**Hand-over note: warehouse visit, tote robot**

The customer runs a spare-parts warehouse and its own machines. Two technicians do all repairs, at the customer's cost. Pickers now walk the aisles with trolleys and ladders. The customer wants a multi-level tote handling mobile robot that takes totes from the racks, carries several at once and puts them down elsewhere. With other sites, we expect 150 a year.

**What it must fit**
- Plastic totes 580 long, 300 wide and 300 high (mm), up to 50 kg each, stored end-on.
- Racks on both sides of aisles 1,020 wide between shelf faces. Shelf surfaces lie 350 to 2,150 above the floor. Totes stand flush with the shelf edge, 80 apart, with 150 free behind.
- Turning bays 2.0 m across at the aisle ends, and 2.8 m of headroom.
- Floor joints with humps or hollows up to 8 mm.
- Code labels on floor and shelves.

**What it must do**
- Carry four totes at a time.
- Move 35 totes an hour, with about 200 m of driving for every four.
- Run 8 hours on a charge, at 48 V, and recharge unattended within 2.5 hours. The charger's lead comes up from a floor duct.
- Weigh 450 kg empty, for the upper floor.
- Work among people, to ISO 3691-4, in a dry hall with cardboard dust.

**Upkeep**
Tyres and battery must be changeable on site with hand tools and a jack, without taking the lifting gear apart.

**Price and our shop**
The price aim is 45,000 euros. We are a sheet-metal and machine-building shop. The whole robot has 15,000 euros for special tooling, and there is one final assembly bay.

The designer's answer:

## What the aisle and the racks demand

Sizes are in mm. The rack face lies 510 from the aisle's middle, so the far end of a tote lies 1,090 away. The robot must reach past that, yet fold up inside 1,020. A full tote weighs 490 N. The hardest cases are a side pull at the top shelf and a stop with all shelves full.

| Choice | Taken | Loses, and why |
|---|---|---|
| Facing a rack | Only the fork turns | Turning the robot: 1,550 long, it sweeps 1,800 |
| Holding a tote | Two arms drag it | Forks underneath: 490 N held 0.8 m out puts 392 N m on the mast |
| Mast | Fixed portal, 2,458 high | Telescopic mast: headroom allows a fixed one, and a second stage costs more |
| Drive wheels | On rockers | Springs: the mast would lean during a side pull |

The order along the robot is fork, portal, rack. The fork takes a tote from the side, turns 90 degrees and pushes it between the columns onto one of four shelves. A fork fixed crosswise would need another transfer axis to reach the rack.

## Reaching 1,090 from a fork that turns in the aisle

The fork's corners lie 440 from the turn axis, which leaves 70 to each rack. One stage cannot extend 830 from a fork 722 long, so each arm has two stages of 415. A belt on the middle arm doubles the tip's travel. The fingers' inner faces reach 1,185, 95 behind a flush tote. The toes reach 1,207, which is 117 behind it. Beside the tote, the widest screw head stands 215 from the middle. The next tote starts at 230.

The tray ends 122 short of the rack. A tote bridges that gap, because its centre is 290 from its front edge.

Friction at 0.3 asks 0.3 × 490 = 147 N at the tips, or 294 N at the middle arms, plus acceleration. The drive gives 630 N there. One belt may have to stall it alone: 15 teeth × 2.5 cm × 35 N = 1,310 N, against a 900 N peak.

A finger that has to stall the drive alone takes 450 N. At its end this bends the 8 thick blade to 450 × 72 / 164 = 198 MPa, so it is aluminium 7075-T6. A bronze bush takes the pull, and the small servo only swings the finger.

## Turning the fork

Fork, arms and tote make about 101 kg. As a block 0.72 by 0.46 m they have 6.1 kg m². Reaching 90 degrees a second in half a second takes 19 N m, and the drive is rated 45 N m. A crossed-roller bearing, 210 across, carries the fork. A slip ring in its bore passes power and signals.

## Lifting from 325 to 2,200

At the lowest pick the carriage's underside is 178 above the floor, just over the 155 deck. The turn motor therefore dips into a round well.

With its carriage the lifted mass is about 149 kg, or 1,460 N. The motor gives 3.18 N m × 25 × 0.9 / 0.0407 m = 1,760 N. Two steel-cord belts lift, one beside each column. Each belt end sits in 15 teeth: 15 × 3 cm × 56 N = 2,520 N, against 2,150 N at the drive's peak.

Four blocks on two size 25 rails guide the carriage. Fork and a centred tote put 101 × 9.81 × 0.46 / 0.154 / 2 = 1,480 N on each.

Above a tray height of 2,080 the fork may not turn, because its corners could strike the header. The corners' tops are then at 2,308 and the header starts at 2,318.5. For the highest shelves the fork turns first and then rises.

## Standing and stopping

Each rocker carries a drive wheel behind its pivot and a caster ahead. The wheels' load thus grows with the payload: 48% of the robot empty, 43% laden. A stop at 1.5 m/s² needs a grip of 1.5 / 9.81 / 0.43 = 0.36 before weight shifts. The worst case is estimated at 0.47. Whether the treads grip that well on a dusty floor is to be tested; if not, the robot must drive slower and brake more gently. From 1.4 m/s the stop takes 0.65 m.

At the top, the telescope's peak pull tips the robot with 450 N × 2.323 m = 1,045 N m. An estimated 1,300 N m holds it, still to be tested.

## Eight hours at 48 V

Electronics, idle drives and brakes take about 113 W, and motion about 186 W. Eight hours need 299 × 8 / 0.9 = 2.66 kWh. A 65 Ah pack holds 3.12 kWh, which leaves room for some ageing. It lies low behind the lift motor.

## Pieces for 150 robots a year

The tooling budget rules out castings and housings from moulds. Only the tyre tread needs a mould.

| Pieces | Material | Process and what it asks |
|---|---|---|
| Chassis frame, carriage, rockers | Mild steel S235 | Laser-cut and welded; bearing and guide seats milled afterwards |
| Body, mast and carriage covers | Aluminium 5052-H32, to save mass | Laser-cut, folded or rolled; lid corners in flats |
| Tray | Steel DC01 | Laser-cut and folded |
| Columns, beams, rack posts and rails | Aluminium 6063-T6 | Slotted profile, sawn; screws go into tapped cores |
| Fork plates, middle and tip arms | Aluminium 6061-T6 | Flat plate, laser-cut or routed, to save mass |
| Shelves, chain troughs | Aluminium 5052-H32 | Laser-cut and folded |
| Tote guides | Acetal (POM) | Laser-cut from plate |
| Shafts, axles, pins | Steel C45 | Turned |
| Wheel rims and treads | S235 and TPU | Turned rim, grooved to key the moulded tread |

Bought parts include servos, reducers, rails, belts, casters, scanners, cameras for the code labels, and controllers. The wheels share one servo type, and turn and telescope share another.

## Cables that move

A drag chain beside each column feeds the carriage. It bends at R50, over eight diameters of its thickest cable, which is 6. Small energy chains between the arm stages feed the fingers.

## Building and repairing

To spare the single bay, wheel units, lift drive, portal, carriage and fork are built as groups. The order is frame, rockers, lift drive, electrics, portal, belts, tyres, front cover, carriage, fork, rack, props, mast covers, battery and the remaining covers.

Two props for tyre work are screwed to the rack posts. They are square aluminium tubes, 700 long and 0.4 kg each. With the carriage 900 above the floor, they are set from the side over the lower buffers, and the lift is let down onto them. They stand on the frame, since the deck comes off with the front cover. The turn motor then hangs 608 above the floor, and the cover needs 506 to pass under it.

For a tyre, the lift is raised and propped, the front bumper and then the front cover come off, and the robot is jacked up. A bolted splice lifts out of the side rail. Eight screws free the rim, which comes out through the rail. Motor and reducer stay in place.

The battery slides out backward. First the charging head, rear bumper, rear scanner, post feet, rear cover and battery door must come off.

## Check against the brief

| Target | Verdict |
|---|---|
| Aisle 1,020 | Met: 916 over the stop buttons; fork sweep 880 |
| Tote gap 80, free depth 150 | Depth met: 117 used. Gap met in nominal sizes only: 65 used; whether stopping error, skew and sway of the arms stay within the other 15 has to be worked out and tested |
| Shelves 350 to 2,150 | Met: 325 to 2,200 |
| Turning bay 2.0 m | Met: 1.8 m |
| Headroom 2.8 m | Met: a raised tote reaches 2.51 m |
| Floor 8 mm | Met for the drive wheels, which follow 10 mm; to be tested for the rear casters, where a hump under one unloads the other |
| Four totes of 50 kg | Four shelves are fitted; their load is to be tested |
| 35 totes an hour | To be tested; estimate 39, not counting the creep with the fork up or a speed cut in the aisles |
| 8 hours | New pack 9.4 by estimate; missed at 80% capacity, with 7.5; the pack must grow to 2,660 / 0.8 / 48 = 69 Ah, so 70, which adds about 2 kg and has to be fitted into its bay; this leaves only 1% to spare, so the power drawn must be measured before the size is fixed |
| Recharge 2.5 hours | To be tested; the contacts allow 65 Ah / 35 A = 1.9, or 2.0 with 70 Ah, but the charger is still to be chosen; for unattended charging the robot backs onto a floor post, which takes in the lead from the duct |
| 450 kg | Missed: about 469 by estimate |
| ISO 3691-4 | To be assessed; two scanners, two bumpers, two stop buttons and safe torque-off are fitted; the scanners must be specified as safety-rated, and the rear one, which looks out at least 285 above the floor, must be lowered, with the rear cover and rails cut back for its view, to see a person lying down; the aisle leaves only 52 on either side of the robot, so keeping people out or cutting its speed there must be settled with the customer |
| Dust | To be tested; guides have wipers, but the covers are vented |
| Repair with hand tools | Met for tyres and battery, though the battery takes many steps |
| Price | Not costed; the fixed mast, flat parts and shared servos serve it |
| Tooling | Not costed; one tread mould |
| One assembly bay | Not timed; bench-built groups serve it |

Trade-offs, and what must change before release:
- The extra mass must be cleared with the upper floor's owner. The covers are aluminium and weigh 21 kg; in steel they would weigh 61, and the robot 509. To shed the other 19 kg, and what the larger pack and the catch add, thinner chassis plates have to be worked out, along with the hold against a side pull, which falls with the weight: the lighter covers alone take about 115 N m from it.
- The lift has no fall catch. Either belt holds the carriage, and a photo eye on each stops the lift if it goes slack. But both hang on one shaft, reducer and brake, so the carriage must get a catch that grips the guide rails in a fall, fits into the 70 between upper and lower guide block and is tested with a full tote. The model below has none of the changes still asked for here, and it can't be released without the catch, the speed lock of the next point and the scanner changes in the table.
- Fully loaded with the fork up, the robot tips at about 15 degrees by estimate. The safety controller must hold it to a creep until the fork is down, and for this needs a safe reading of the wheel speed, which the present drives don't give; the creep takes time, so the 39 totes an hour have to be estimated anew.
- The body rests on two pivots and two rear casters, so a twisted floor can unload one caster. How far the mast then rocks in a side pull must be worked out; if it is too far for the arms to meet a tote, the rear casters need a common rocking beam that is locked for each side pull, since by estimate a free one would cut the hold below the 1,045 N m of the peak pull.

design.py (build123d, millimetres) builds the pieces and their assembly, and ends with product, the parts list, where each made piece names the folder of its shop programs. Its other words: bodies: what moves as one, the first standing still; joins: how the copies of a body hold; joints: a tree, each at 0 in the pose drawn; stops: copies that meet at the end of a range; couples: gears, screws, belts and cables; rolls: how it runs on the floor; cables: drawn only; order: each copy with the way it comes from, and how far; show: about six seconds of the product at work; along: threaded on before the wire is fixed; carries: the load of its use; yearly: how many are made in a year; spec: the ratings, loads, sizes and flows of such a product; turn: leaves its place by turning; drives: what moves each axis; tools: tool points with their payload. Part 1 of 7:

FILE: design.py
"""Multi-level tote handling robot: a differential-drive chassis, a portal mast, a turning telescopic fork and a rack of four shelves.

The drive axle lies at y = 0 and the fork end is toward +y. Pieces of the chassis and the mast take their
heights from the floor; pieces of the fork are drawn about its turn axis, with the arms drawn in.
"""

import functools
import itertools
import math

from build123d import *


SIDES = (-1, 1)
RIGHT, LEFT, AHEAD, BEHIND, UP, DOWN = (1, 0, 0), (-1, 0, 0), (0, 1, 0), (0, -1, 0), (0, 0, 1), (0, 0, -1)
PITCH = {3: 0.5, 4: 0.7, 5: 0.8, 6: 1, 8: 1.25, 10: 1.5, 22: 1}
CLEAR = {3: 3.4, 4: 4.5, 5: 5.5, 6: 6.6, 8: 9, 10: 11}  # ISO 273 clearance holes
TAP_DRILL = {3: 2.5, 4: 3.3, 5: 4.2, 6: 5, 8: 6.8, 10: 8.5}
LEAD_IN = 0.5

# Body
HALF_WIDTH, FRONT, REAR, CORNER_R = 450, 697, -813, 90
SKIN, SKIRT_Z = 2, 38
DECK_Z, DECK_CHAMFER, DECK_BACK = 155, 25, -126
LID_Z, SHOULDER_Z, LID_INSET = 268, 250, 30
ARCH_Y, ARCH_R, ARCH_X = 10, 105, 320
STEP_Y, STEP_Z = -67, 266
SEAM_FRONT, SEAM_REAR, SEAM_GAP = -282, -564, 0.5
LID_SEAM_X, LID_SEAM_Y, LID_SCREW_XS = 165, -365, (265, 360)
VENT_Y, VENT_Z, VENT_PITCH, VENT_COUNT, VENT_WIDTH = -297, 158, 29.5, 8, 5
VENT_RUN, VENT_RISE, VENT_GAP = 26, 45, 8
LID_VENT_Y = -690
FRONT_SIDE_SCREWS, MIDDLE_SIDE_SCREWS, REAR_SIDE_SCREWS = [(435, 64), (-243, 64)], [(-292, 64), (-537, 64)], [(-603, 64), (-597, 121)]
FRONT_END_SCREWS, REAR_END_SCREWS = [(-180, 84), (180, 84)], [(-175, 90), (175, 90)]
BUMPER_Z, BUMPER_HALF, BUMPER_SCREWS = 60, 340, (-300, 0, 300)
BUMPER_LEAD_X, BUMPER_LEAD_D = 125, 10.5
CHARGE_Z, CHARGE_SCREWS = 166, (55, 48)
SCANNER_AT, SCANNER_SIZE, SCANNER_HIGH, GUARD = (384, -39), 60, 86, 4  # from the end rail
SCANNER_STAND, SCANNER_SCREWS, SCANNER_LEAD_Z, GUARD_HOLES = 5, (22, 25), 16, (-54, 18)

# Frame
PLATE, SIDE_RAIL, BASE_Z = 10, 8, 40
FLOOR = BASE_Z + PLATE
RAIL_X = HALF_WIDTH - SKIN - SIDE_RAIL
FRAME_FRONT, FRAME_REAR = FRONT - SKIN - PLATE, REAR + SKIN + PLATE
END_RAIL_HALF, LOW_RAIL_Z, HIGH_RAIL_Z = 350, 122, 240
SPINE_X, SPINE_Z, BULKHEAD_Y = 145, 150, -358
BRIDGE_Z, BRIDGE_LONG = 105, 241
FRONT_CASTER_Y, REAR_CASTER_AT = 530, (206, -103)  # the rear pair from its end rail
CORNER_PLATE_LONG, CORNER_PLATE_LEG = 109, (45, 160)
SPLICE_YS, SPLICE_ZS, SPLICE_EAR = (-132, 155), (56, 175), (38, 204)
SPLICE_SCREWS = [(-113, z) for z in (70, 110, 150, 190)] + [(y, z) for y in (114, 140) for z in (70, 104)]
CASTER_HOLES, CASTER_D, CASTER_TRAIL = (40, 30), 75, 25
CASTER_SWEEP, DOOR_HALF, DOOR_SCREW_ZS = 68, 160, (70, 135)
PILLAR_D, PILLAR_LONG, PILLAR_TAP = 20, 121, (6, 18)

# Drive wheels
WHEEL_D, WHEEL_WIDE, WHEEL_X = 180, 60, 360
AXLE_Z = WHEEL_D / 2
RIM_D, RIM_WELL_D, RIM_WEB, HUB_D, RIM_BOLT_R, RIM_BOLTS, WHEEL_RATIO = 165, 148, 17, 112, 66, 8, 20
RIM_GROOVES, RIM_GROOVE, RIM_DIMPLES, RIM_DIMPLE = (10, 44), (6, 2), 8, (8, 2.5)  # they key the tread to the rim
SWING_X, SWING_THICK, SWING_BOSS_R, HUB_BOLT_R = 337, 12, 60, 50
# Each swing arm is a rocker, with a drive wheel behind its pivot and a front caster ahead of it. The drive wheels so carry 48% of the empty robot and 43% of the laden one: a stop needs a grip of 0.47 at the most.
# The body stands without springs on both pivots and the rear casters: 1300 N m hold it upright against a side pick, whose drive gives 1045 N m at its peak
PIVOT_Y, PIVOT_D, PIVOT_TUBE_D, PIVOT_TUBE_LONG, BUSH_D, BUSH_FLANGE = 160, 16, 30, 60, 20, 2
ROCKER_END_PLAY, PIN_END_PLAY = 1.2, 0.8  # room for lugs of raw plate, as welded; each stands in the middle of its play
LUG_GAP, PIVOT_GROOVE = PIVOT_TUBE_LONG / 2 + BUSH_FLANGE + ROCKER_END_PLAY / 2, (12, 1.4)
SWING_ZS, SWING_JAW = (62, 126, 136), (445, 88)  # the arm's lower edge, its upper one under the wheel arch and ahead of it, and the end of its jaw under the caster's seat
SEAT_HALF, SEAT_YS, SEAT_HOLE, PAD_D, PAD_THICK, WASHER_THICK = 52, (403, 571), 22, 36, 3, 5
ROCKER_POST_AT, ROCKER_POST_D, ROCKER_POST_TAPS, ROCKER_PLAY = (SWING_X + 32, 425), 16, ((10, 19), (8, 16)), 8  # the play lets a drive wheel follow 10 mm of hump or hollow
ROCKER_STEP, ROCKER_POST_LONG = BRIDGE_Z - ROCKER_PLAY - PAD_THICK - FLOOR, BRIDGE_Z + PLATE + ROCKER_PLAY + PAD_THICK - FLOOR
PAD_REACH = ROCKER_POST_AT[1] + PAD_D / 2 - PIVOT_Y
SWING_RANGE = [math.degrees(math.atan2(face + play, PAD_REACH) - math.asin(face / math.hypot(PAD_REACH, face + play)))
               for face, play in ((BRIDGE_Z - AXLE_Z, -ROCKER_PLAY), (BRIDGE_Z + PLATE - AXLE_Z, ROCKER_PLAY))]

# Servo faces: flange, pilot, bolt circle, screw, shaft, shaft length, DIN 6885 key
FRAME_80, FRAME_60 = (80, 70, 90, 6, 19, 35, 6), (60, 50, 70, 5, 14, 30, 5)
MOTOR_FLANGE, PILOT_PLAY, SLEEVE_COLLAR, GEAR_GAP = 8, 0.03, (20, 4), 0.2
KEYS = {5: (5, 3), 8: (7, 4)}  # DIN 6885 width: height, depth in the shaft
MOTOR_PLUGS = ((16, 48, 28), (13, 15, 22))  # height, distance from the far end, length
WHEEL_MOTOR_LONG, LIFT_MOTOR_LONG, TURN_MOTOR_LONG, REACH_MOTOR_LONG = 140, 165, 115, 115

# Mast, of 30 series profiles with 8 mm slots
CELL, SLOT_LIP, SLOT_DEEP, CORE_D = 30, 2.2, 9, 6.8
CORE_THREAD, BEAM_COUNTERBORE, BEARER_COUNTERBORE, SLOT_BAR = 26, 14, 11, (12, 5)
COLUMN_X, COLUMN_Y, COLUMN_WIDE, COLUMN_DEEP, COLUMN_TOP = 408, -248, 60, 180, 2320
COLUMN_IN, COLUMN_FRONT, COLUMN_BACK = COLUMN_X - COLUMN_WIDE / 2, COLUMN_Y + COLUMN_DEEP / 2, COLUMN_Y - COLUMN_DEEP / 2
COLUMN_OUT = COLUMN_X + COLUMN_WIDE / 2
COLUMN_SLOTS = [COLUMN_FRONT - CELL * (k + 0.5) for k in range(6)]
COLUMN_CORES = [(COLUMN_X + x, y) for x in (-CELL / 2, CELL / 2) for y in (COLUMN_SLOTS[0], COLUMN_SLOTS[5])]
COLUMN_SIDE_ZS, SHIM, SHIM_WIDE = (110, 225), RAIL_X - COLUMN_OUT, 28
COLUMN_SIDE_SCREWS = [(COLUMN_SLOTS[k], z) for k in (0, 5) for z in COLUMN_SIDE_ZS]
COLUMN_WALL, COLUMN_SKIN = 11.5, 2.5  # at and between the slots
CLAD = 1.5
CLAD_X = COLUMN_OUT + CLAD
CLAD_BACK, CLAD_BACK_X, CLAD_KNEE, CLAD_FRONT, CLAD_CHAMFER_X, CLAD_FRONT_X = -344, 398, -131, -88, 415, 350
CLAD_TOP, CAP_INSET, HEADER_BACK, HEADER_HALF = 2424, 17, -355, 420
CLAD_SCREWS = [(COLUMN_SLOTS[k], z) for k, z in ((1, 317), (3, 706), (1, 1098), (3, 1491), (1, 1886), (3, 2282))]
HEAD_THICK = 12
HEAD_TOP = COLUMN_TOP + HEAD_THICK
HEAD_Z = COLUMN_TOP + HEAD_THICK / 2
CAP_Z = HEAD_TOP + PILLAR_LONG + CLAD
CAP_PILLARS = [(x, y) for x in (-240, 240) for y in (-310, -140)]
HEADER_SCREWS, FASCIA_SCREWS, FASCIA_SCREW_Y = (-210, 210), (-270, 0, 270), -102
WING_SCREW_Z, WING_SCREW_AT, WING_BRACKET = 2378, 11, 2
WING_ANGLE = math.degrees(math.atan2(CLAD_BACK - HEADER_BACK, CLAD_X - HEADER_HALF))
SOUNDER_Z, SOUNDER_D = 2396, 50
TOP_BEAM_Z = COLUMN_TOP - CELL / 2
TROUGH_X, TROUGH_WIDE, TROUGH_WALL, TROUGH_Y, TROUGH_Z, TROUGH_SIDES = 296, 60, 2, -268, 250, (35, 100)  # its inner side is shallow, its outer one guides the chain's loop
TROUGH_OVAL, TROUGH_OVAL_Z, TROUGH_HOLES = (37, 29), 1533, [(-13, 1490), (13, 1490), (0, 1504)]
CHAIN_WIDE, CHAIN_THICK, CHAIN_LINK, CHAIN_PLATE_TOP, CHAIN_PLATE_HIGH = 50, 18, 42, 1160, 35
CHAIN_R = 50  # over 8 diameters of the thickest cable in it; all are chain cables, rated for 7.5
CHAIN_LOOP_Z, CHAIN_END_Z, CHAIN_END_HIGH, CHAIN_STAND, CHAIN_LEAD_Z, SOUNDER_LEAD_Y = 270, 372, 40, 4, 402, -205
TROUGH_LEAD_Y, TROUGH_LEAD_Z = TROUGH_Y + 24, 1325
CHAIN_SCREWS = [(-12, CHAIN_PLATE_TOP - 22), (12, CHAIN_PLATE_TOP - 22), (0, CHAIN_PLATE_TOP - 10)]
CHAIN_Y = TROUGH_Y + TROUGH_WALL + CHAIN_STAND
CHAIN_FRONT = CHAIN_Y + 2 * CHAIN_R + CHAIN_THICK

# Rack
LEVELS, LEVEL_PITCH, SHELF_Z, BEAM_Z = 4, 480, 360, 313
RISES = [k * LEVEL_PITCH for k in range(LEVELS)]
POST_X, POST_Y = 345, -583
POST_TOP, RACK_RAIL_Z = SHELF_Z + RISES[-1], SHELF_Z - CELL / 2
BEARER_X, BEARER, BEARER_WIDE, BEARER_HOLE = 152, 3, 36, 18
SHELF_HALF, SHELF_BACK, SHELF_FRONT, SHELF_LIP, SHELF = 217, -770, -140, 12, 2
SHELF_STUDS = (-530, -190)
RIDGE_Y, RIDGE_HIGH, RIDGE_ANGLE, RAMP_ANGLE = -166, 5, 25, 20  # the ridge keeps a tote on its shelf in a stop, and its ramp leads one on
SHELF_GUIDE_X, SHELF_GUIDE_SIZE, SHELF_GUIDE_FLARE, SHELF_GUIDE_SCREWS = 153, (40, 530, 12), (14, 60), (182, (-540, -370, -200))
TOTE_LONG, TOTE_WIDE, TOTE_HIGH, TOTE_Y = 580, 300, 298, -459
FOOT_SCREW_Z, FOOT_SCREW_X = 286, 381
PROP_WIDE, PROP_LONG, PROP_Z, PROP_SCREWS = 30, 700, 540, (60, 640)  # two props for the lift, kept on the rack posts
TROUGH_SCREWS = [BEAM_Z + CELL / 2 + RISES[k] for k in (0, 2, 3)]
TROUGH_STAND = TROUGH_Y - COLUMN_BACK - CELL

# Control box
BOX_FACE, BOX_Y, BOX_Z, BOX_LONG, BOX_HIGH, BOX_BACK = -438, -456, 1378, 222, 200, 4
SCREEN_AT, SCREEN_LONG, SCREEN_HIGH, BEZEL = (-17, 26), 168, 128, 5
BUTTON_Y, BUTTON_ZS, STOP_Z, LAMP_ZS, PANEL_HOLE = 88, (76, 38), 0, (-37, -72), 22.3  # IEC 60947 panel holes
BOX_DEEP = -POST_X - CELL / 2 - BOX_FACE
BOX_TAB_ZS, BOX_SCREW_YS, BOX_SCREW_X, BOX_LEAD = (-25, 65), (-70, 70), 15, (15, -55)
BOX_STAY = (BOX_DEEP + 17, COLUMN_BACK - BOX_Y, BEAM_Z + RISES[2] + CELL / 2 - BOX_Z)  # on the third mast beam
SIDE_STOP_AT, SIDE_STOP_ROOM, SIDE_STOP_LEAD = (COLUMN_Y, BOX_Z), 32, (7, 200)  # a second stop button in the right column

# Floor post of the charger
DOCK_TUBE, DOCK_WALL, DOCK_CORNER, DOCK_Y, DOCK_HIGH, DOCK_FOOT, DOCK_PLATE = 80, 3, 5, -975, 210, 8, 110
DOCK_PLATE_Y, DOCK_HOLE_D, DOCK_HOLE_Z, DOCK_SCREWS, DOCK_FOOT_HALF = -866, 48, 58, 47, 58
DOCK_LEAD_D, DOCK_LEAD_Y, DOCK_ANCHOR_Y = 24, 16, -14

# Lift
TRAY_Z, PICK_LOW, PICK_HIGH, TURN_HIGH, OVERRUN = 428, 325, 2200, 2080, 10  # the buffers stand an overrun past the pick heights
LIFT_RANGE = (PICK_LOW - TRAY_Z - OVERRUN, PICK_HIGH - TRAY_Z + OVERRUN)
LIFT_Y, LIFT_Z, IDLER_Z, LIFT_SHAFT_D, LIFT_END_D, LIFT_RATIO = COLUMN_SLOTS[0], 103, 2390, 30, 25, 25
BELT_X, LIFT_BELT_WIDE, LIFT_PULLEY_WIDE, LIFT_TEETH = 343, 30, 36, 32
HTD = {5: (0.57, 2.1, 3, 1.8), 8: (0.69, 3.6, 5.2, 2.95)}  # pitch: pitch line offset, groove depth, tooth width, belt back
HTD_GROOVE = {5: (1.55, 6, 0.5), 8: (2.65, 7, 1)}  # ISO 13050 type H; pitch: root radius, flare of a flank in degrees, tip radius
PILLOW_X, PILLOW_HIGH, PILLOW_LONG, PILLOW_BOLTS, PILLOW_FOOT, PILLOW_WASHER = 300, 43, 165, 121, 17, 8  # UCP206; thick washers bridge its slots
LIFT_REDUCER = (FRAME_80, 47, 90, 90, LIFT_SHAFT_D, 8)  # motor face, half body, width, motor distance, bore, key
# Each hollow-shaft reducer rides on its shaft, and only a torque arm with a rubber bush keeps it from turning. The lift's points forward, so that its push relieves the shaft of the belts' bending.
LIFT_TORQUE_ARM = (120, 12, 42, 8, (10, 25, 20))  # length, thickness, radius and size of its screws; the bush's bore, diameter and length
LIFT_TORQUE_POST = (20, 24, 14, 10, 18)  # thickness, half width; half spacing, size and depth of its threads
SLEEVE_PROUD, OUTPUT_COLLAR, TORQUE_SLOT = 1, 10, 3
GUIDE_X, GUIDE_Z, GUIDE_LONG = COLUMN_X - CELL / 2, 156, 2160
RAIL_25, RAIL_15 = (23, 22, 60, 6, 11, 9), (15, 10, 40, 3, 6, 4.5)  # HGR25, MGN15: width, height, pitch, screw, counterbore, its depth
BLOCK_25, BLOCK_15 = (48, 84, 40, 5.5, 35, 6, 8), (32, 58, 16, 4, 25, 3, 4)  # HGH25CA, MGN15H: width, length, height, gap, holes, screw, depth
BUFFER_D, BUFFER_HIGH, BUFFER_STROKE, BUFFER_AT = 25, 25, 10, (400, -114)
STOP_BAR, STOP_BAR_Y, STOP_BAR_SCREWS, STOP_BLOCK_THICK = (40, 25, 121), -135, 11, 20  # the bars that hang from the header carry the upper buffers
STOP_BLOCK_TOP = COLUMN_TOP - STOP_BAR[2] - BUFFER_HIGH - LIFT_RANGE[1]
# The chain's loop rises half as far as the lift. The first hinge stands a spare link above its highest place, so the fixed bracket reaches up from its screws
CHAIN_LINKS = math.ceil((LIFT_RANGE[1] + BUFFER_STROKE) / 2 / CHAIN_LINK) + 1
CHAIN_HINGE_Z = CHAIN_LOOP_Z + CHAIN_LINKS * CHAIN_LINK
CHAIN_TOP = CHAIN_HINGE_Z + CHAIN_END_HIGH
BLOCK_ZS = (326, 480)
LIFT_CLAMP_TEETH = 15  # for each end of a belt: 15 teeth x 3 cm x 56 N hold 2520 N, against 2150 N at the drive's peak
LIFT_CLAMP_Z, LIFT_CLAMP_SIZE, LIFT_CLAMP_HOLES, LIFT_CLAMP_THICK, CLAMP_BLOCK = 402, (50, 8 * LIFT_CLAMP_TEETH), (19.5, 48), 8, 10
LIFT_CLAMP_ZS = (LIFT_CLAMP_Z - LIFT_CLAMP_SIZE[1] / 2, LIFT_CLAMP_Z + LIFT_CLAMP_SIZE[1] / 2)
IDLER_STUD, AXLE_D, AXLE_FLATS, AXLE_END = GUIDE_X - BELT_X, 20, 12, 10
AXLE_GROOVE, CIRCLIP = (19, 1.3), (1.2, 2.6, 4, 2)  # DIN 471 20 x 1.2: its groove's diameter and width; its thickness, back, lugs and their holes
BLOCK_STEEL = 0.35  # half the steel body of a guide block, over its length
CARRIAGE_EDGE = GUIDE_X + BLOCK_25[0] / 2
SWITCH_WIDE, SWITCH_HIGH, SWITCH_BACK, SWITCH_SPOT, SWITCH_GAP = 8, 10, 8, 24, 2  # from its screw to its lead and to its sensing spot; it switches at 4
SWITCH_FOOT, SWITCH_LUG = (14, 3), 6
VANE_ZS, VANE_WIDE, VANE_SCREW_Y = (300, 500), 13, -113  # it is longer than any zone, so each switch stays on from its spot to the buffer
LIMIT_LIFTS = (LIFT_RANGE[0] + OVERRUN / 2, LIFT_RANGE[1] - OVERRUN / 2)
SLOW_ZONE = 50  # within it the lift runs at 100 mm/s; from full speed the brake needs 35 to stop it
LIMIT_SPOTS = (VANE_ZS[0] + LIMIT_LIFTS[0], VANE_ZS[0] + LIMIT_LIFTS[0] + SLOW_ZONE, VANE_ZS[1] + TURN_HIGH - TRAY_Z, VANE_ZS[1] + LIMIT_LIFTS[1] - SLOW_ZONE, VANE_ZS[1] + LIMIT_LIFTS[1])
LIMIT_ZS = [round(z - SWITCH_SPOT) for z in LIMIT_SPOTS]  # lower limit and slow zone, header zone, upper slow zone and limit; each is set along its slot

# Carriage
CARRIAGE_Z, CARRIAGE_TOP, CARRIAGE_HALF, CARRIAGE_FRONT, CARRIAGE_PLATE, CHEEK = 281, 338, 266, 534, 10, 8
HORN_Y, HORN_X, HORN_TOP, GUSSET_Y, GUSSET_Z = COLUMN_FRONT + BLOCK_25[2], 240, 522, -30, 470
BACK_THICK, SEAT_DEEP, SEAT_FLOAT = 12, 2, 1  # the seats of the guide blocks and the turn bearing are milled after welding
BACK_Y = HORN_Y - SEAT_DEEP
CARRIAGE_FLOOR, CARRIAGE_BACK, CHEEK_X = CARRIAGE_Z + CARRIAGE_PLATE, BACK_Y + BACK_THICK, CARRIAGE_HALF - CLAD - CHEEK
CARRIAGE_SCREWS = [(431, 308), (40, 308)]
TURN_Y, TURN_MOTOR_Y, WELL_D = 330, 35, 170
RING_BORE, RING_SPLIT, RING_D, RING_HIGH, RING_INNER_R, RING_OUTER_R, RING_BOLTS = 90, 148, 210, 25, 56.5, 93.5, 12  # RU148
RING_Z, RING_PLAY, RING_RELIEF = CARRIAGE_FLOOR - SEAT_DEEP, 0.2, 1
SLIP_D, SLIP_HIGH, SLIP_SCREWS, SLIP_STUB, SLIP_ANGLE, SLIP_WAY = 56, 58, 19, (20, 16, 78), 225, (18, 14, 155)
DRIVER_ANGLE, DRIVER_R, DRIVER_THICK = 15, 78, 3
TURN_TEETH, PINION_TEETH, TURN_RATIO, TURN_BELT_Z, TURN_BELT_WIDE, TURN_FACE = 75, 30, 20, 324, 15, 17  # 8 mm pitch
NECK_D, NECK_BORE, SPIGOT = 136, 70, 3
TURN_MOUNT_Z, TURN_MOUNT_THICK, TURN_MOUNT_HOLES, TURN_REDUCER_LONG = 309, 4, (68, 30), 55
TURN_RANGE, DOG_R, DOG_HIGH, TURN_STOP_D, TURN_STOP_TOP, TURN_STOP_TAP = (-185, 5), 150, 8, 16, 346, (8, 16)
TURN_STOP_ANGLES = (180 + TURN_RANGE[1] + 6.5, 180 + TURN_RANGE[0] - 6.5)

# Fork
FORK_Z, FORK_BACK, FORK_FRONT, FORK_TOP, FORK_HALF, FORK_PLATE, FORK_WALL = 349, -347, 373, 656, 224, 8, 12
FORK_FLOOR, TRAY, TRAY_HALF, TRAY_LIP = FORK_Z + FORK_PLATE, 2, 177, 5
WALL_XS = (FORK_BACK + FORK_WALL / 2, FORK_FRONT - FORK_WALL / 2)
WALL_SCREW_ZS, WALL_FOOT_YS, WINDOW, WINDOW_Z = (368, 392, 416), (-180, -60, 60, 180), (42, 48), 390
RIB_Y, RIB_SCREW_XS, RIB_WINDOW_XS, RIB_WINDOW, RIB_LEAD_Z = 68, (-322, -260, -180, -100, -40, 40, 100, 180, 260, 345), (-80, 60), (44, 20), 408
TOTE_GUIDE_Y, TOTE_GUIDE_SCREW_Y, TOTE_GUIDE_WIDE, TOTE_GUIDE_HIGH, TOTE_GUIDE_FLARE = 166, 172, 24, 15, (11, 60)
STROKE, ARM_OVERRUN, ARM_Z, ARM_TOP = 415, 3, 463, 664
MIDDLE_BACK, MIDDLE_FRONT, MIDDLE_THICK = -345, 325, 6
MIDDLE_OUT = FORK_HALF - BLOCK_15[2]
MIDDLE_IN = MIDDLE_OUT - MIDDLE_THICK
TIP_OUT, TIP_THICK, TIP_SKIN, TIP_RIM, TIP_COVER = MIDDLE_IN - BLOCK_15[2], 20, 3, 10, 1.5
TIP_IN = TIP_OUT - TIP_THICK
TIP_BACK, TIP_FRONT, TIP_TOE, TOE_Z, NOSE, BEVEL = -341, 355, 377, 534, 14, 30  # toes and finger hubs are bevelled at this angle, to glance off a tote's corner
TIP_COVER_SCREWS = [(x, z) for x in (-330, -110, 110, 330) for z in (ARM_Z + TIP_RIM / 2, ARM_TOP - TIP_RIM / 2)]
SLIDE_BACK, SLIDE_SPARE, SLIDE_1, SLIDE_2 = -340, 15, (625, 700), (556, 660)  # the rails run on past the stroke; height and length of each stage's rail
ARM_STOP, ARM_STOP_SCREWS, ARM_STOP_ZS, STRIKER_X, ARM_BUFFER, ARM_BUFFER_STAND = (28, 14, 12), 7, (505, 522), -200, (12, 11), 7
REACH_X, REACH_Z, REACH_SHAFT_D, REACH_END_D, REACH_SHOULDER, REACH_HALF, REACH_RATIO, REACH_TEETH = -300, 392, 17, 15, 172, 217, 15, 30
REACH_REDUCER, REACH_TORQUE_ARM, REACH_TORQUE_POST = (FRAME_60, 31, 72, 68, REACH_SHAFT_D, 5), (90, 6, 30, 5, (6, 16, 10)), (12, 15, 9, 5, 11)
REACH_REDUCER_Y, BEARING_BLOCK, BEARING_BLOCK_SCREWS = 116, (48, 15, 22), 16
REACH_BELT_WIDE, REACH_BELT_Y, REACH_IDLER_X, DRIVE_GRIP_TEETH = 25, 201.5, 260, 15
REACH_KEYS, BEARING_SEAT = [(REACH_REDUCER_Y, 40, REACH_SHAFT_D), *((s * REACH_BELT_Y, 22, REACH_END_D) for s in SIDES)], (31.98, 11, 27)
ARM_BELT_WIDE, IDLER_TEETH, IDLER_SPARE = 9, 16, 5.5
IDLER_WIDE, REACH_IDLER_WIDE = ARM_BELT_WIDE + IDLER_SPARE, REACH_BELT_WIDE + IDLER_SPARE
GRIP_TEETH, GRIP_SPARE, GRIP_WEB, GRIP_BACK, GRIP_JAW, GRIP_SIDE_HOLES, GRIP_TOP_HOLES = 20, 4.5, 2.5, 10, 6, 15, 7
GRIP_WIDE, DRIVE_GRIP_Y, DRIVE_GRIP_SCREW_Y = ARM_BELT_WIDE + GRIP_SPARE, REACH_BELT_Y - (REACH_BELT_WIDE + IDLER_SPARE) / 2, 8
GRIP_BRACKET, GRIP_BRACKET_HALF, GRIP_BRACKET_SCREW_Z = 4, 22, 19
DRIVE_GRIP_X, TIP_GRIP_X, ANCHOR_X, DOUBLER_XS, DOUBLER_Z = -232, -250, 232, (-325, 305), 482
ARM_BELT_Y = MIDDLE_IN - IDLER_WIDE / 2
IDLER_WASHER = (15, 5.3, 2)  # DIN 7349; it bridges the slot in which a doubling belt's front idler is set
BRACKET, ANCHOR_SCREW_Z, ANCHOR_HALF, IDLER_FOOT_HOLES, TENSION = 3, 437, 19, (20, 42), 6
ARM_CHAIN, ARM_CHAIN_Z, ARM_CHAIN_RS, CHAIN_END, CHAIN_EAR = (9, 8), 596, (28, 24), (20, 13.5, 12), (4, 5.5, 10.5)  # micro energy chains for the finger leads
LEDGE_LONG, LEDGE_WIDE, LEDGE_HIGH, LEDGE_SCREWS = 320, 13, 15, (140, 10)
FINGER_Y, FINGER_Z, FINGER_HUB, FINGER_HUB_LONG, FINGER_LONG, FINGER_BLADE, FINGER_LEAD_IN = TIP_IN + 9.5, 551, 26, 18, 85, 8, 9
FINGER_PIN_D, FINGER_BUSH_D, FINGER_COLLAR, FINGER_COLLAR_LONG, THRUST = 10, 12, 14, 10, 1.5
SERVO_X = TIP_FRONT - NOSE - THRUST - FINGER_COLLAR_LONG - 1
SERVO_LUGS, SERVO_SEAT, SERVO_SHAFT, FINGER_SET_Z = [(-17, -21), (-17, 37)], 11, (6, 8.5), 3.5 - FINGER_COLLAR_LONG
PUSHER_X, PUSHER_Z, PUSHER_Y, PUSHER_HIGH, PUSHER, PUSHER_SCREWS = -255, 565, (95, 160), 50, 4, 16  # its face reaches 575 from the turn axis, 65 past a rack's face

# Electrics
PANEL_AT, PANEL_SIZE, PANEL_THICK, PANEL_STAND, PANEL_HOLES = (297, -460), (270, 190), 4, 8, (125, 85)
PANEL_Z = FLOOR + PANEL_STAND + PANEL_THICK
BATTERY_Y, BATTERY_SIZE, ISOLATOR_AT = -605, (270, 340, 190), (50, -600)  # the pack fills the bay between the spines, the door and the lift motor
BATTERY_HOLES, BATTERY_FOOT = (100, BATTERY_SIZE[1] / 2 + 12), (BATTERY_SIZE[1] / 2 + 23, 4)
BATTERY_GRIP, BATTERY_STRAP, ISOLATOR_COLLAR = 23, 3, 7  # handles and isolator stay under the lids
BATTERY_HOOK_Y, BATTERY_WINDOW = BATTERY_Y + BATTERY_FOOT[0], BATTERY_SIZE[1] / 2 - 15
UNIT_SIZES = {"Servo drive": (36, 140, 100), "Contactor": (50, 56, 70), "Controller": (60, 150, 110), "Safety controller": (45, 120, 100), "Converter": (40, 150, 95),
              "Main fuse": (30, 56, 35), "Branch fuse": (30, 56, 35), "Floor camera": (50, 50, 45), "Fork drive": (75, 110, 24), "Fork camera": (20, 44, 50),
              "Sensor box": (40, 60, 22), "Photo eye": (16, 32, 28), "Overhang sensor": (32, 40, 35)}
NAMED_PLUGS = {"Controller": ("supply", "panel supply", "charge enable", "battery", "safety link", "control box", "floor camera", "sounder"),  # each lead has a keyed plug of its own
               "Safety controller": ("supply", "sensor supply", "rear scanner", "rear bumper", "fork supply", "controller link", "first contactor", "second contactor", "drives", "left stop button",
                                     "right stop button", "head sensors", "front scanner", "front bumper", "lift switches", "fork", "turn home", "service")}
UNIT_PLUGS = {"Servo drive": 5, "Contactor": 3, "Converter": 2, "Main fuse": 2, "Branch fuse": 2, "Floor camera": 1, "Fork drive": 4, "Fork camera": 1,
              "Sensor box": 6, "Photo eye": 1, "Overhang sensor": 1} | {name: len(plugs) for name, plugs in NAMED_PLUGS.items()}
PLUG_HIGH = 8
POWER_UNITS = {"Servo drive": [(x, 0) for x in (-95, -50, -5, 40)], "Contactor": [(92, -45), (92, 45)]}
LOGIC_UNITS = {"Controller": [(82, 0)], "Safety controller": [(20, 0)], "Converter": [(-32, 0)], "Main fuse": [(-92, 45)], "Contactor": [(-92, -45)]}
FLOOR_CAMERA_Y, FORK_DRIVE_AT, FORK_CAMERA_XS, FORK_BOARD_AT = 170, (105, 122), (-323, 349), (110, -125)
SENSOR_BOX_ATS, OVERHANG_AT, BELT_EYE_Y, TOTE_EYE_X = ((225, -115), (-170, -225)), (60, -131), -108, 220
BOARD_SIZE, BOARD_HOLES, BOARD_THICK, BOARD_STAND, POWER_BOARD_AT = (100, 80), (45, 35), 1.6, 10, (240, -196)
POWER_SOCKETS = {"24V in": (-43, 0), **{name: (36, 26 - 13 * k) for k, name in enumerate(("control", "safety", "sensors", "panel", "fork"))}, "charge enable": (-34, -33), "contactor coil": (-16, -33)}
FORK_SOCKETS = {"slip ring": (-44, 22), "drive": (-44, -6), "left finger": (44, 14), "right finger": (44, -4), "tote": (44, -21), "programming": (2, -34), "front camera": (-35, -34), "rear camera": (-20, -34),
                "left arm in": (20, -34), "right arm in": (32, -34)}
BRANCH_FUSES = [(x, POWER_BOARD_AT[1]) for x in (180, 220, 260)]  # charging, converter and fork, on the right rear caster bridge
HOME_SENSOR_AT, SENSOR_STAND = (0, TURN_Y + DOG_R + SWITCH_SPOT), FORK_Z - DOG_HIGH - SWITCH_GAP - SWITCH_HIGH - CARRIAGE_FLOOR
GROMMETS = {"Trough grommet": (24, 20, TROUGH_WALL, 1.5), "Carriage grommet": (24, 20, CARRIAGE_PLATE, 1.5), "Box grommet": (18, 15, CLAD, 1),  # hole, bore, wall, lip
            "Middle grommet": (12, 8, MIDDLE_THICK, 1.5), "Tip grommet": (12, 8, TIP_SKIN, 1.5), "Column grommet": (SIDE_STOP_LEAD[0], 5, COLUMN_SKIN, 1)}


# ---------------------------------------------------------------- ways of drawing


def grid(xs, ys, zs):
    """Every point with one of these coordinates; a single number stands for itself."""
    return list(itertools.product(*(v if isinstance(v, (list, tuple)) else [v] for v in (xs, ys, zs))))


def about(centre, half):
    return (centre - half, centre + half)


def ring(radius, count, z, start=0):
    return [(radius * math.cos(a), radius * math.sin(a), z) for a in (math.radians(start + 360 * k / count) for k in range(count))]


def seat(at, out, x=None):
    """A place at a point, with its z along out."""
    return Plane(origin=at, x_dir=x, z_dir=out).location


def seats(points, out, frame=Location(), x=None):
    return [frame * seat(p, out, x) for p in points]


def outline(points, plane=Plane.XY):
    """A face through corners (u, v) or (u, v, radius)."""
    corners, edges = [], []
    for k, p in enumerate(points):
        here, radius = Vector(*p[:2]), p[2] if len(p) > 2 else 0
        a, b = ((Vector(*points[i % len(points)][:2]) - here).normalized() for i in (k - 1, k + 1))
        half = math.radians(a.get_angle(b)) / 2
        corners.append((here + a * (radius / math.tan(half)), here + (a + b).normalized() * (radius / math.sin(half) - radius), here + b * (radius / math.tan(half))) if radius else (here,))
    for corner, following in zip(corners, corners[1:] + corners[:1]):
        if len(corner) == 3:
            edges.append(Edge.make_three_point_arc(*corner))
        if (following[0] - corner[-1]).length > 1e-6:
            edges.append(Edge.make_line(corner[-1], following[0]))
    face = Face(Wire(edges))
    return plane * (face if face.normal_at().Z > 0 else -face)


def window(u0, u1, v0, v1, radius=0, plane=Plane.XY):
    return outline([(u0, v0, radius), (u1, v0, radius), (u1, v1, radius), (u0, v1, radius)], plane)


def beside(points, distance):
    """The line that runs a distance to the left of these points."""
    ways = [(Vector(*b[:2]) - Vector(*a[:2])).normalized() for a, b in zip(points, points[1:])]
    lefts = [Vector(-w.Y, w.X) for w in ways]
    shifts = [(a + b) * (distance / (1 + a.dot(b))) for a, b in zip(lefts[:1] + lefts, lefts + lefts[-1:])]
    return [(p[0] + s.X, p[1] + s.Y) for p, s in zip(points, shifts)]


def folded(points, thick, plane=Plane.XY):
    """The section of a folded sheet whose metal lies left of the points. The inside radius is one thickness, or a corner's third number."""
    face, back = [p[:2] for p in points], beside(points, thick)
    for k in range(1, len(points) - 1):
        a, b, c = (Vector(*p[:2]) for p in points[k - 1:k + 2])
        inside, left = points[k][2] if len(points[k]) > 2 else thick, (b - a).cross(c - b).Z > 0
        face[k], back[k] = (*face[k], inside + thick * left), (*back[k], inside + thick * (not left))
    return outline(face + back[::-1], plane)


def across_x(x):
    """The plane at x, drawn in (y, z)."""
    return Plane.YZ.offset(x)


def across_y(y):
    """The plane at y, drawn in (x, z); it faces -y."""
    return Plane.XZ.offset(-y)


def block(x0, x1, y0, y1, z0, z1, mode=Mode.ADD):
    with Locations(((x0 + x1) / 2, (y0 + y1) / 2, (z0 + z1) / 2)):
        Box(abs(x1 - x0), abs(y1 - y0), abs(z1 - z0), mode=mode)


def boss(points, out, d, high):
    with Locations(*seats(points, out)):
        Cylinder(d / 2, high, align=(Align.CENTER, Align.CENTER, Align.MIN))


def drill(points, out, d, deep):
    """Holes into the face that looks along out."""
    with Locations(*seats(points, out)):
        Cylinder(d / 2, deep, align=(Align.CENTER, Align.CENTER, Align.MAX), mode=Mode.SUBTRACT)


def slots(points, d, long, angle, deep):
    """Slots for screws that are set along them, down from their points."""
    with BuildSketch(*(Plane.XY.offset(z) for z in {p[2] for p in points})) as sketch:
        with Locations(*(p[:2] for p in points)):
            SlotCenterToCenter(long, CLEAR[d], rotation=angle)
    extrude(sketch.sketch, -deep, mode=Mode.SUBTRACT)


def sink(points, out, profile):
    """Holes of a stepped or coned profile (radius, depth)."""
    cutter = Solid.revolve(outline([(0, 0), *((r, -z) for r, z in profile), *([(0, -profile[-1][1])] if profile[-1][0] else [])], Plane.XZ), 360, Axis.Z)
    with Locations(*seats(points, out)):
        add(cutter, mode=Mode.SUBTRACT)


def tap(points, out, d, deep):
    """Blind threads, with the tap drill two pitches deeper."""
    core, floor = TAP_DRILL[d] / 2, deep + 2 * PITCH[d]
    sink(points, out, [(d / 2, 0), (d / 2, deep), (core, deep), (core, floor), (0, floor + core / math.tan(math.radians(59)))])


def countersink(points, out, d, deep):
    """For ISO 10642 heads."""
    sink(points, out, [(1.12 * d, 0), (CLEAR[d] / 2, 1.12 * d - CLEAR[d] / 2), (CLEAR[d] / 2, deep)])


def counterbore(points, out, d, wide, low, deep):
    sink(points, out, [(wide / 2, 0), (wide / 2, low), (CLEAR[d] / 2, low), (CLEAR[d] / 2, deep)])


def turned(profile):
    """Revolves a profile (radius, z) about z."""
    revolve(outline(profile, Plane.XZ), Axis.Z)


def chamfered_lid(rim, top, inset, drop, thick, bare=(), ends=(0, 0)):
    """A lid's flat and its sloping flanges. rim runs anticlockwise round the inner foot of the slope, from one open end to the other.
    Sides listed in bare have no flange; ends lengthens the first and the last flange at its foot."""
    slope = math.atan2(drop, inset)
    radius = 2 * thick
    setback = radius * math.tan(slope / 2)
    flat = beside(rim, inset + setback - thick / math.sin(slope))
    leg = (drop - thick * math.cos(slope)) / math.sin(slope) - setback
    extrude(outline(flat, Plane.XY.offset(top)), -thick)
    ways = [(Vector(*b) - Vector(*a)).normalized() for a, b in zip(flat, flat[1:])]
    for k, way in enumerate(ways):
        if k in bare:
            continue
        out, start, long = Vector(way.Y, -way.X), Vector(*flat[k], top), (Vector(*flat[k + 1]) - Vector(*flat[k])).length
        relief = thick / 2
        revolve(window(relief, long - relief, -thick, 0, 0, Plane(origin=start, x_dir=way, z_dir=out)), Axis(start - Vector(0, 0, radius), way), math.degrees(slope))
        run = (radius - thick) * math.sin(slope) + leg * math.cos(slope)
        flare = [run * math.tan(math.radians(way.get_angle(ways[i])) / 2) - 0.3 if 0 <= i < len(ways) and i not in bare else -relief for i in (k - 1, k + 1)]
        flare = [flare[0] + ends[0] * (k == 0), flare[1] + ends[1] * (k == len(ways) - 1)]
        face = Plane(origin=start + out * (radius * math.sin(slope)) - Vector(0, 0, radius * (1 - math.cos(slope))), x_dir=way, z_dir=out * math.sin(slope) + Vector(0, 0, math.cos(slope)))
        extrude(outline([(relief, 0), (-flare[0], -leg), (long + flare[1], -leg), (long - relief, 0)], face), -thick)


def faceted_corner(x, y, start):
    """A body corner about (x, y), as the four vertices of the flats that lie round it."""
    reach = (CORNER_R - SKIN + 0.2) / math.cos(math.radians(11.25))
    return [(x + reach * math.cos(a), y + reach * math.sin(a)) for a in (math.radians(start + 11.25 + 22.5 * k) for k in range(4))]


# ---------------------------------------------------------------- body covers

SCANNER_FRAME = Pos(*SCANNER_AT) * Rot(0, 0, 45)
FRONT_END, REAR_END = Pos(0, FRAME_FRONT), Pos(0, FRAME_REAR) * Rot(0, 0, 180)
CORNER_X, SHOULDER_FRONT, ARCH_Z = HALF_WIDTH - CORNER_R, DECK_Z - DECK_CHAMFER, AXLE_Z + ARCH_R


def side_holes(screws):
    drill([(HALF_WIDTH + 1, y, z) for y, z in screws], RIGHT, CLEAR[5], 2 * HALF_WIDTH + 2)


def arch_line(z, radius=ARCH_R):
    """The wheel arch from height z to its crown, as two corners in (y, z)."""
    angle = math.asin((z - AXLE_Z) / radius)
    return [(ARCH_Y + radius * math.cos(angle), z), (ARCH_Y + radius * math.tan(math.pi / 4 - angle / 2), AXLE_Z + radius, radius)]


def scanner_notch(end, back):
    half = SCANNER_SIZE / 2 + 5
    extrude(end * SCANNER_FRAME * window(back - 5, 3 * half, -half, half, 4), 2 * LID_Z, mode=Mode.SUBTRACT)
    extrude(end * window(CORNER_X - 5, HALF_WIDTH, -18, 2 * PLATE), 2 * LID_Z, mode=Mode.SUBTRACT)


def bumper_holes(y, out, deep, d, z=BUMPER_Z):
    drill(grid(BUMPER_SCREWS, y, z), out, d, deep)
    drill([(BUMPER_LEAD_X, y, z)], out, BUMPER_LEAD_D, deep)


def make_front_skirt():
    start = SEAM_FRONT + SEAM_GAP
    with BuildPart() as part:
        wall = [(HALF_WIDTH, start), (HALF_WIDTH, FRONT, CORNER_R - SKIN), (-HALF_WIDTH, FRONT, CORNER_R - SKIN), (-HALF_WIDTH, start)]
        extrude(folded(wall, SKIN, Plane.XY.offset(SKIRT_Z)), STEP_Z - SKIRT_Z)
        above = [(FRONT + 1, SHOULDER_FRONT), *arch_line(SHOULDER_FRONT), (STEP_Y, ARCH_Z, SKIN), (STEP_Y, STEP_Z + 1), (FRONT + 1, STEP_Z + 1)]
        extrude(outline(above, Plane.YZ), HALF_WIDTH + 1, both=True, mode=Mode.SUBTRACT)
        side_holes(FRONT_SIDE_SCREWS)
        drill([(x, FRONT, z) for x, z in FRONT_END_SCREWS], AHEAD, CLEAR[5], SKIN)
        bumper_holes(FRONT, AHEAD, SKIN, CLEAR[5])
    return part.part


def make_deck():
    edge, arch_end, centre = HALF_WIDTH - SKIN + 0.2, arch_line(DECK_Z - SKIN)[0][0] + 0.5, FRONT - CORNER_R
    rim = [(edge, arch_end), *faceted_corner(CORNER_X, centre, 0), *faceted_corner(-CORNER_X, centre, 90), (-edge, arch_end)]  # corners in flats
    with BuildPart() as part:
        chamfered_lid(rim, DECK_Z, DECK_CHAMFER, DECK_CHAMFER, SKIN, bare=(1, 2, 3), ends=(-12, -12))
        block(-ARCH_X, ARCH_X, CLAD_FRONT, arch_end, DECK_Z - SKIN, DECK_Z)
        wall = [(DECK_BACK, LID_Z - SKIN - 0.5), (DECK_BACK, DECK_Z), (CLAD_FRONT, DECK_Z)]
        extrude(folded(wall[::-1], SKIN, Plane.YZ), CARRIAGE_HALF + 2, both=True)
        drill([(0, TURN_MOTOR_Y, DECK_Z)], UP, WELL_D, SKIN)
        scanner_notch(FRONT_END, -SCANNER_SIZE / 2 - GUARD)
    return part.part


def make_wheel_arch():
    (y, z), crown = arch_line(SHOULDER_FRONT + 6)
    lead = (Vector(y, z) - Vector(*crown[:2])).normalized() * 5
    with BuildPart() as part:
        line = [(y + lead.X, z + lead.Y), (*crown[:2], ARCH_R - SKIN), (STEP_Y, ARCH_Z), (STEP_Y, STEP_Z), (CLAD_FRONT + 1, STEP_Z)]
        extrude(folded(line, SKIN, Plane.YZ), HALF_WIDTH - SKIN - ARCH_X)
    return part.part


def make_arch_cheek():
    with BuildPart() as part:
        side = [(CLAD_FRONT, DECK_Z), *arch_line(DECK_Z), (STEP_Y, ARCH_Z, SKIN), (STEP_Y, STEP_Z, 2 * SKIN), (CLAD_FRONT, STEP_Z)]
        extrude(outline(side, Plane.YZ), SKIN)
    return part.part


def vent_slots(plane, first, level):
    """Two rows of slanted slits that meet in chevrons."""
    with BuildSketch(plane) as sketch:
        for way in SIDES:
            with Locations(*[(first - k * VENT_PITCH - VENT_RUN / 2, level + way * (VENT_GAP + VENT_RISE / 2)) for k in range(VENT_COUNT)]):
                SlotCenterToCenter(math.hypot(VENT_RUN, VENT_RISE) - 2, VENT_WIDTH, rotation=-way * math.degrees(math.atan2(VENT_RISE, VENT_RUN)))
    return sketch.sketch

def vent_cover(side):
    """It comes off sideways, and opens the drives or the controllers."""
    front, back, inner = SEAM_FRONT - SEAM_GAP, SEAM_REAR + SEAM_GAP, COLUMN_IN - 2 + SEAM_GAP
    with BuildPart() as part:
        section = [(HALF_WIDTH, SKIRT_Z), (HALF_WIDTH, SHOULDER_Z), (HALF_WIDTH - LID_INSET, LID_Z), (LID_SEAM_X + SEAM_GAP, LID_Z)]
        extrude(folded(section, SKIN, across_y(front)), front - back)
        block(inner, HALF_WIDTH + 1, CLAD_BACK - 1, front, SHOULDER_Z - 4, LID_Z, Mode.SUBTRACT)
        block(0, inner, LID_SEAM_Y - SEAM_GAP, front, LID_Z - SKIN, LID_Z, Mode.SUBTRACT)
        extrude(vent_slots(Plane.YZ, VENT_Y, VENT_Z), HALF_WIDTH + 1, both=True, mode=Mode.SUBTRACT)
        side_holes(MIDDLE_SIDE_SCREWS)
        if side < 0:
            mirror(about=Plane.YZ, mode=Mode.REPLACE)
    return part.part


def make_left_vent_cover():
    return vent_cover(-1)


def make_right_vent_cover():
    return vent_cover(1)


LID_SCREWS = grid([s * x for s in SIDES for x in LID_SCREW_XS], BULKHEAD_Y + PLATE / 2, LID_Z)


def make_middle_lid():
    tongue, wing = TROUGH_X - TROUGH_WIDE / 2 - 2, COLUMN_IN - 2
    half = [(LID_SEAM_X, SEAM_REAR + SEAM_GAP), (LID_SEAM_X, LID_SEAM_Y), (wing, LID_SEAM_Y), (wing, TROUGH_Y - 3), (tongue, TROUGH_Y - 3), (tongue, DECK_BACK)]
    with BuildPart() as part:
        extrude(outline(half + [(-x, y) for x, y in half[::-1]], Plane.XY.offset(LID_Z)), -SKIN)
        drill(LID_SCREWS, UP, CLEAR[5], SKIN)
    return part.part


def make_rear_skirt():
    start = SEAM_REAR - SEAM_GAP
    with BuildPart() as part:
        wall = [(-HALF_WIDTH, start), (-HALF_WIDTH, REAR, CORNER_R - SKIN), (HALF_WIDTH, REAR, CORNER_R - SKIN), (HALF_WIDTH, start)]
        extrude(folded(wall, SKIN, Plane.XY.offset(SKIRT_Z)), SHOULDER_Z - SKIRT_Z)
        side_holes(REAR_SIDE_SCREWS)
        drill([(x, REAR, z) for x, z in REAR_END_SCREWS], BEHIND, CLEAR[5], SKIN)
        bumper_holes(REAR, BEHIND, SKIN, CLEAR[5])
        drill(grid(about(0, CHARGE_SCREWS[0]), REAR, about(CHARGE_Z, CHARGE_SCREWS[1])), BEHIND, CLEAR[6], SKIN)
        drill([(0, REAR, CHARGE_Z)], BEHIND, 50, SKIN)  # charging leads
    return part.part


def make_rear_lid():
    edge, start, centre = HALF_WIDTH - SKIN + 0.2, SEAM_REAR - SEAM_GAP, REAR + CORNER_R
    rim = [(-edge, start), *faceted_corner(-CORNER_X, centre, 180), *faceted_corner(CORNER_X, centre, 270), (edge, start)]  # corners in flats
    with BuildPart() as part:
        chamfered_lid(rim, LID_Z, LID_INSET, LID_Z - SHOULDER_Z, SKIN, bare=(1, 2, 3))
        scanner_notch(REAR_END, GUARD_HOLES[0] - 10)  # it bares the guard's screws, so that the scanner lifts out
        drill([(*ISOLATOR_AT, LID_Z)], UP, 46, SKIN)  # over the battery's isolator
        for s in SIDES:
            block(*about(s * POST_X, CELL / 2 + 1), POST_Y - CELL / 2 - 1, start, LID_Z - SKIN, LID_Z, Mode.SUBTRACT)
        drill(grid(about(0, FOOT_SCREW_X), POST_Y, LID_Z), UP, 6.4, SKIN)  # for M5 clinch nuts
        extrude(vent_slots(Plane.XY.offset(LID_Z), (VENT_COUNT - 1) * VENT_PITCH / 2 + VENT_RUN / 2, LID_VENT_Y), -SKIN, mode=Mode.SUBTRACT)
    return part.part


def make_scanner():
    half = SCANNER_SIZE / 2
    with BuildPart() as part:
        extrude(outline([(-half, -half, 2), (half, -half, 14), (half, half, 14), (-half, half, 2)]), 40)
        turned([(0, 40), (27, 40), (27, 44), (25, 46), (20, SCANNER_HIGH - 2), (18, SCANNER_HIGH), (0, SCANNER_HIGH)])
        tapped("Scanner")
    return part.part


def make_scanner_guard():
    half, hat = SCANNER_SIZE / 2, SCANNER_STAND + SCANNER_HIGH + 2
    with BuildPart() as part:
        extrude(folded([(GUARD_HOLES[0] - 12, 0), (-half, 0), (-half, hat), (half, hat)], GUARD, Plane.XZ), half, both=True)
        fillet(part.edges().filter_by(Axis.Z).group_by(Axis.X)[-1], 22)
        drill(grid(GUARD_HOLES[0], about(0, GUARD_HOLES[1]), GUARD), UP, CLEAR[6], GUARD)
        drill(grid(-half, about(0, SCANNER_SCREWS[0]), SCANNER_STAND + SCANNER_SCREWS[1]), RIGHT, CLEAR[3], GUARD)
        drill([(-half, 0, SCANNER_STAND + SCANNER_LEAD_Z)], RIGHT, 12, GUARD)  # lead
    return part.part


def make_bumper_rail():
    half = [(0, 13), (8, 13), (8, 8.5), (6.5, 8.5), (6.5, 11), (2, 11)]
    with BuildPart() as part:
        extrude(outline(half + [(y, -z) for y, z in half[::-1]], Plane.YZ), BUMPER_HALF, both=True)
        bumper_holes(2, AHEAD, 2, CLEAR[5], 0)
    return part.part


def make_bumper():
    half = [(20, 15, 10), (8, 15, 1), (8, 8.4), (6.5, 8.4), (6.5, 9.2), (2.5, 7.5), (2.5, 6), (7, 6)]
    with BuildPart() as part:
        extrude(outline(half + [(p[0], -p[1], *p[2:]) for p in half[::-1]], Plane.YZ), BUMPER_HALF, both=True)
        extrude(window(10, 17, -7, 7, 3, Plane.YZ), BUMPER_HALF, both=True, mode=Mode.SUBTRACT)
    return part.part


def make_charging_head():
    with BuildPart() as part:
        extrude(window(*about(0, CHARGE_SCREWS[0] + 12), *about(0, CHARGE_SCREWS[1] + 12), 8, Plane.XZ), 10)
        for z in about(0, 16):
            block(-40, 40, -13, -10, z - 11, z + 11)
        boss(grid(0, 0, about(0, 14)), AHEAD, 10, 18)
        drill(grid(about(0, CHARGE_SCREWS[0]), -10, about(0, CHARGE_SCREWS[1])), BEHIND, CLEAR[6], 10)
    return part.part


# ---------------------------------------------------------------- floor post of the charger


def dock_tube(long):
    half = DOCK_TUBE / 2
    extrude(window(-half, half, -half, half, DOCK_CORNER), long)
    extrude(window(*about(0, half - DOCK_WALL), *about(0, half - DOCK_WALL), DOCK_CORNER - DOCK_WALL), long, mode=Mode.SUBTRACT)


def make_dock_post():
    with BuildPart() as part:
        dock_tube(DOCK_HIGH - DOCK_FOOT - DOCK_WALL)
        drill([(0, -DOCK_TUBE / 2, DOCK_HOLE_Z - DOCK_FOOT)], BEHIND, DOCK_HOLE_D, DOCK_WALL)
        drill([(0, DOCK_TUBE / 2, CHARGE_Z - DOCK_FOOT)], AHEAD, DOCK_LEAD_D, DOCK_WALL)
    return part.part


def make_dock_arm():
    with BuildPart() as part:
        dock_tube(DOCK_PLATE_Y - DOCK_FOOT - DOCK_Y - DOCK_TUBE / 2)
    return part.part


def make_dock_cap():
    with BuildPart() as part:
        with BuildSketch():
            RectangleRounded(DOCK_TUBE, DOCK_TUBE, DOCK_CORNER)
        extrude(amount=DOCK_WALL)
    return part.part


def make_dock_foot():
    with BuildPart() as part:
        with BuildSketch() as plate:
            Rectangle(2 * DOCK_FOOT_HALF, 2 * DOCK_FOOT_HALF)
            chamfer(plate.vertices(), 10)
            for y, d in ((DOCK_ANCHOR_Y, 13), (DOCK_LEAD_Y, DOCK_LEAD_D)):  # M12 floor anchor and the charger's lead
                with Locations((0, y)):
                    Circle(d / 2, mode=Mode.SUBTRACT)
        extrude(amount=DOCK_FOOT)
    return part.part


def make_dock_plate():
    with BuildPart() as part:
        with BuildSketch():
            RectangleRounded(DOCK_PLATE, DOCK_PLATE, 8)
            Circle(20, mode=Mode.SUBTRACT)  # leads
            with GridLocations(2 * DOCK_SCREWS, 2 * DOCK_SCREWS, 2, 2):
                Circle(6 / 2, mode=Mode.SUBTRACT)
        extrude(amount=DOCK_FOOT)
    return part.part


def make_dock_brush():
    reach = REAR - 13 - DOCK_PLATE_Y
    with BuildPart() as part:
        with BuildSketch():
            RectangleRounded(DOCK_PLATE, DOCK_PLATE, 8)
            with GridLocations(2 * DOCK_SCREWS, 2 * DOCK_SCREWS, 2, 2):
                Circle(CLEAR[6] / 2, mode=Mode.SUBTRACT)
        extrude(amount=4)
        extrude(window(-38, 38, -30, 30, 4), reach - 12)
        for y in about(0, 16):
            block(-30, 30, y - 9, y + 9, reach - 12, reach)
    return part.part
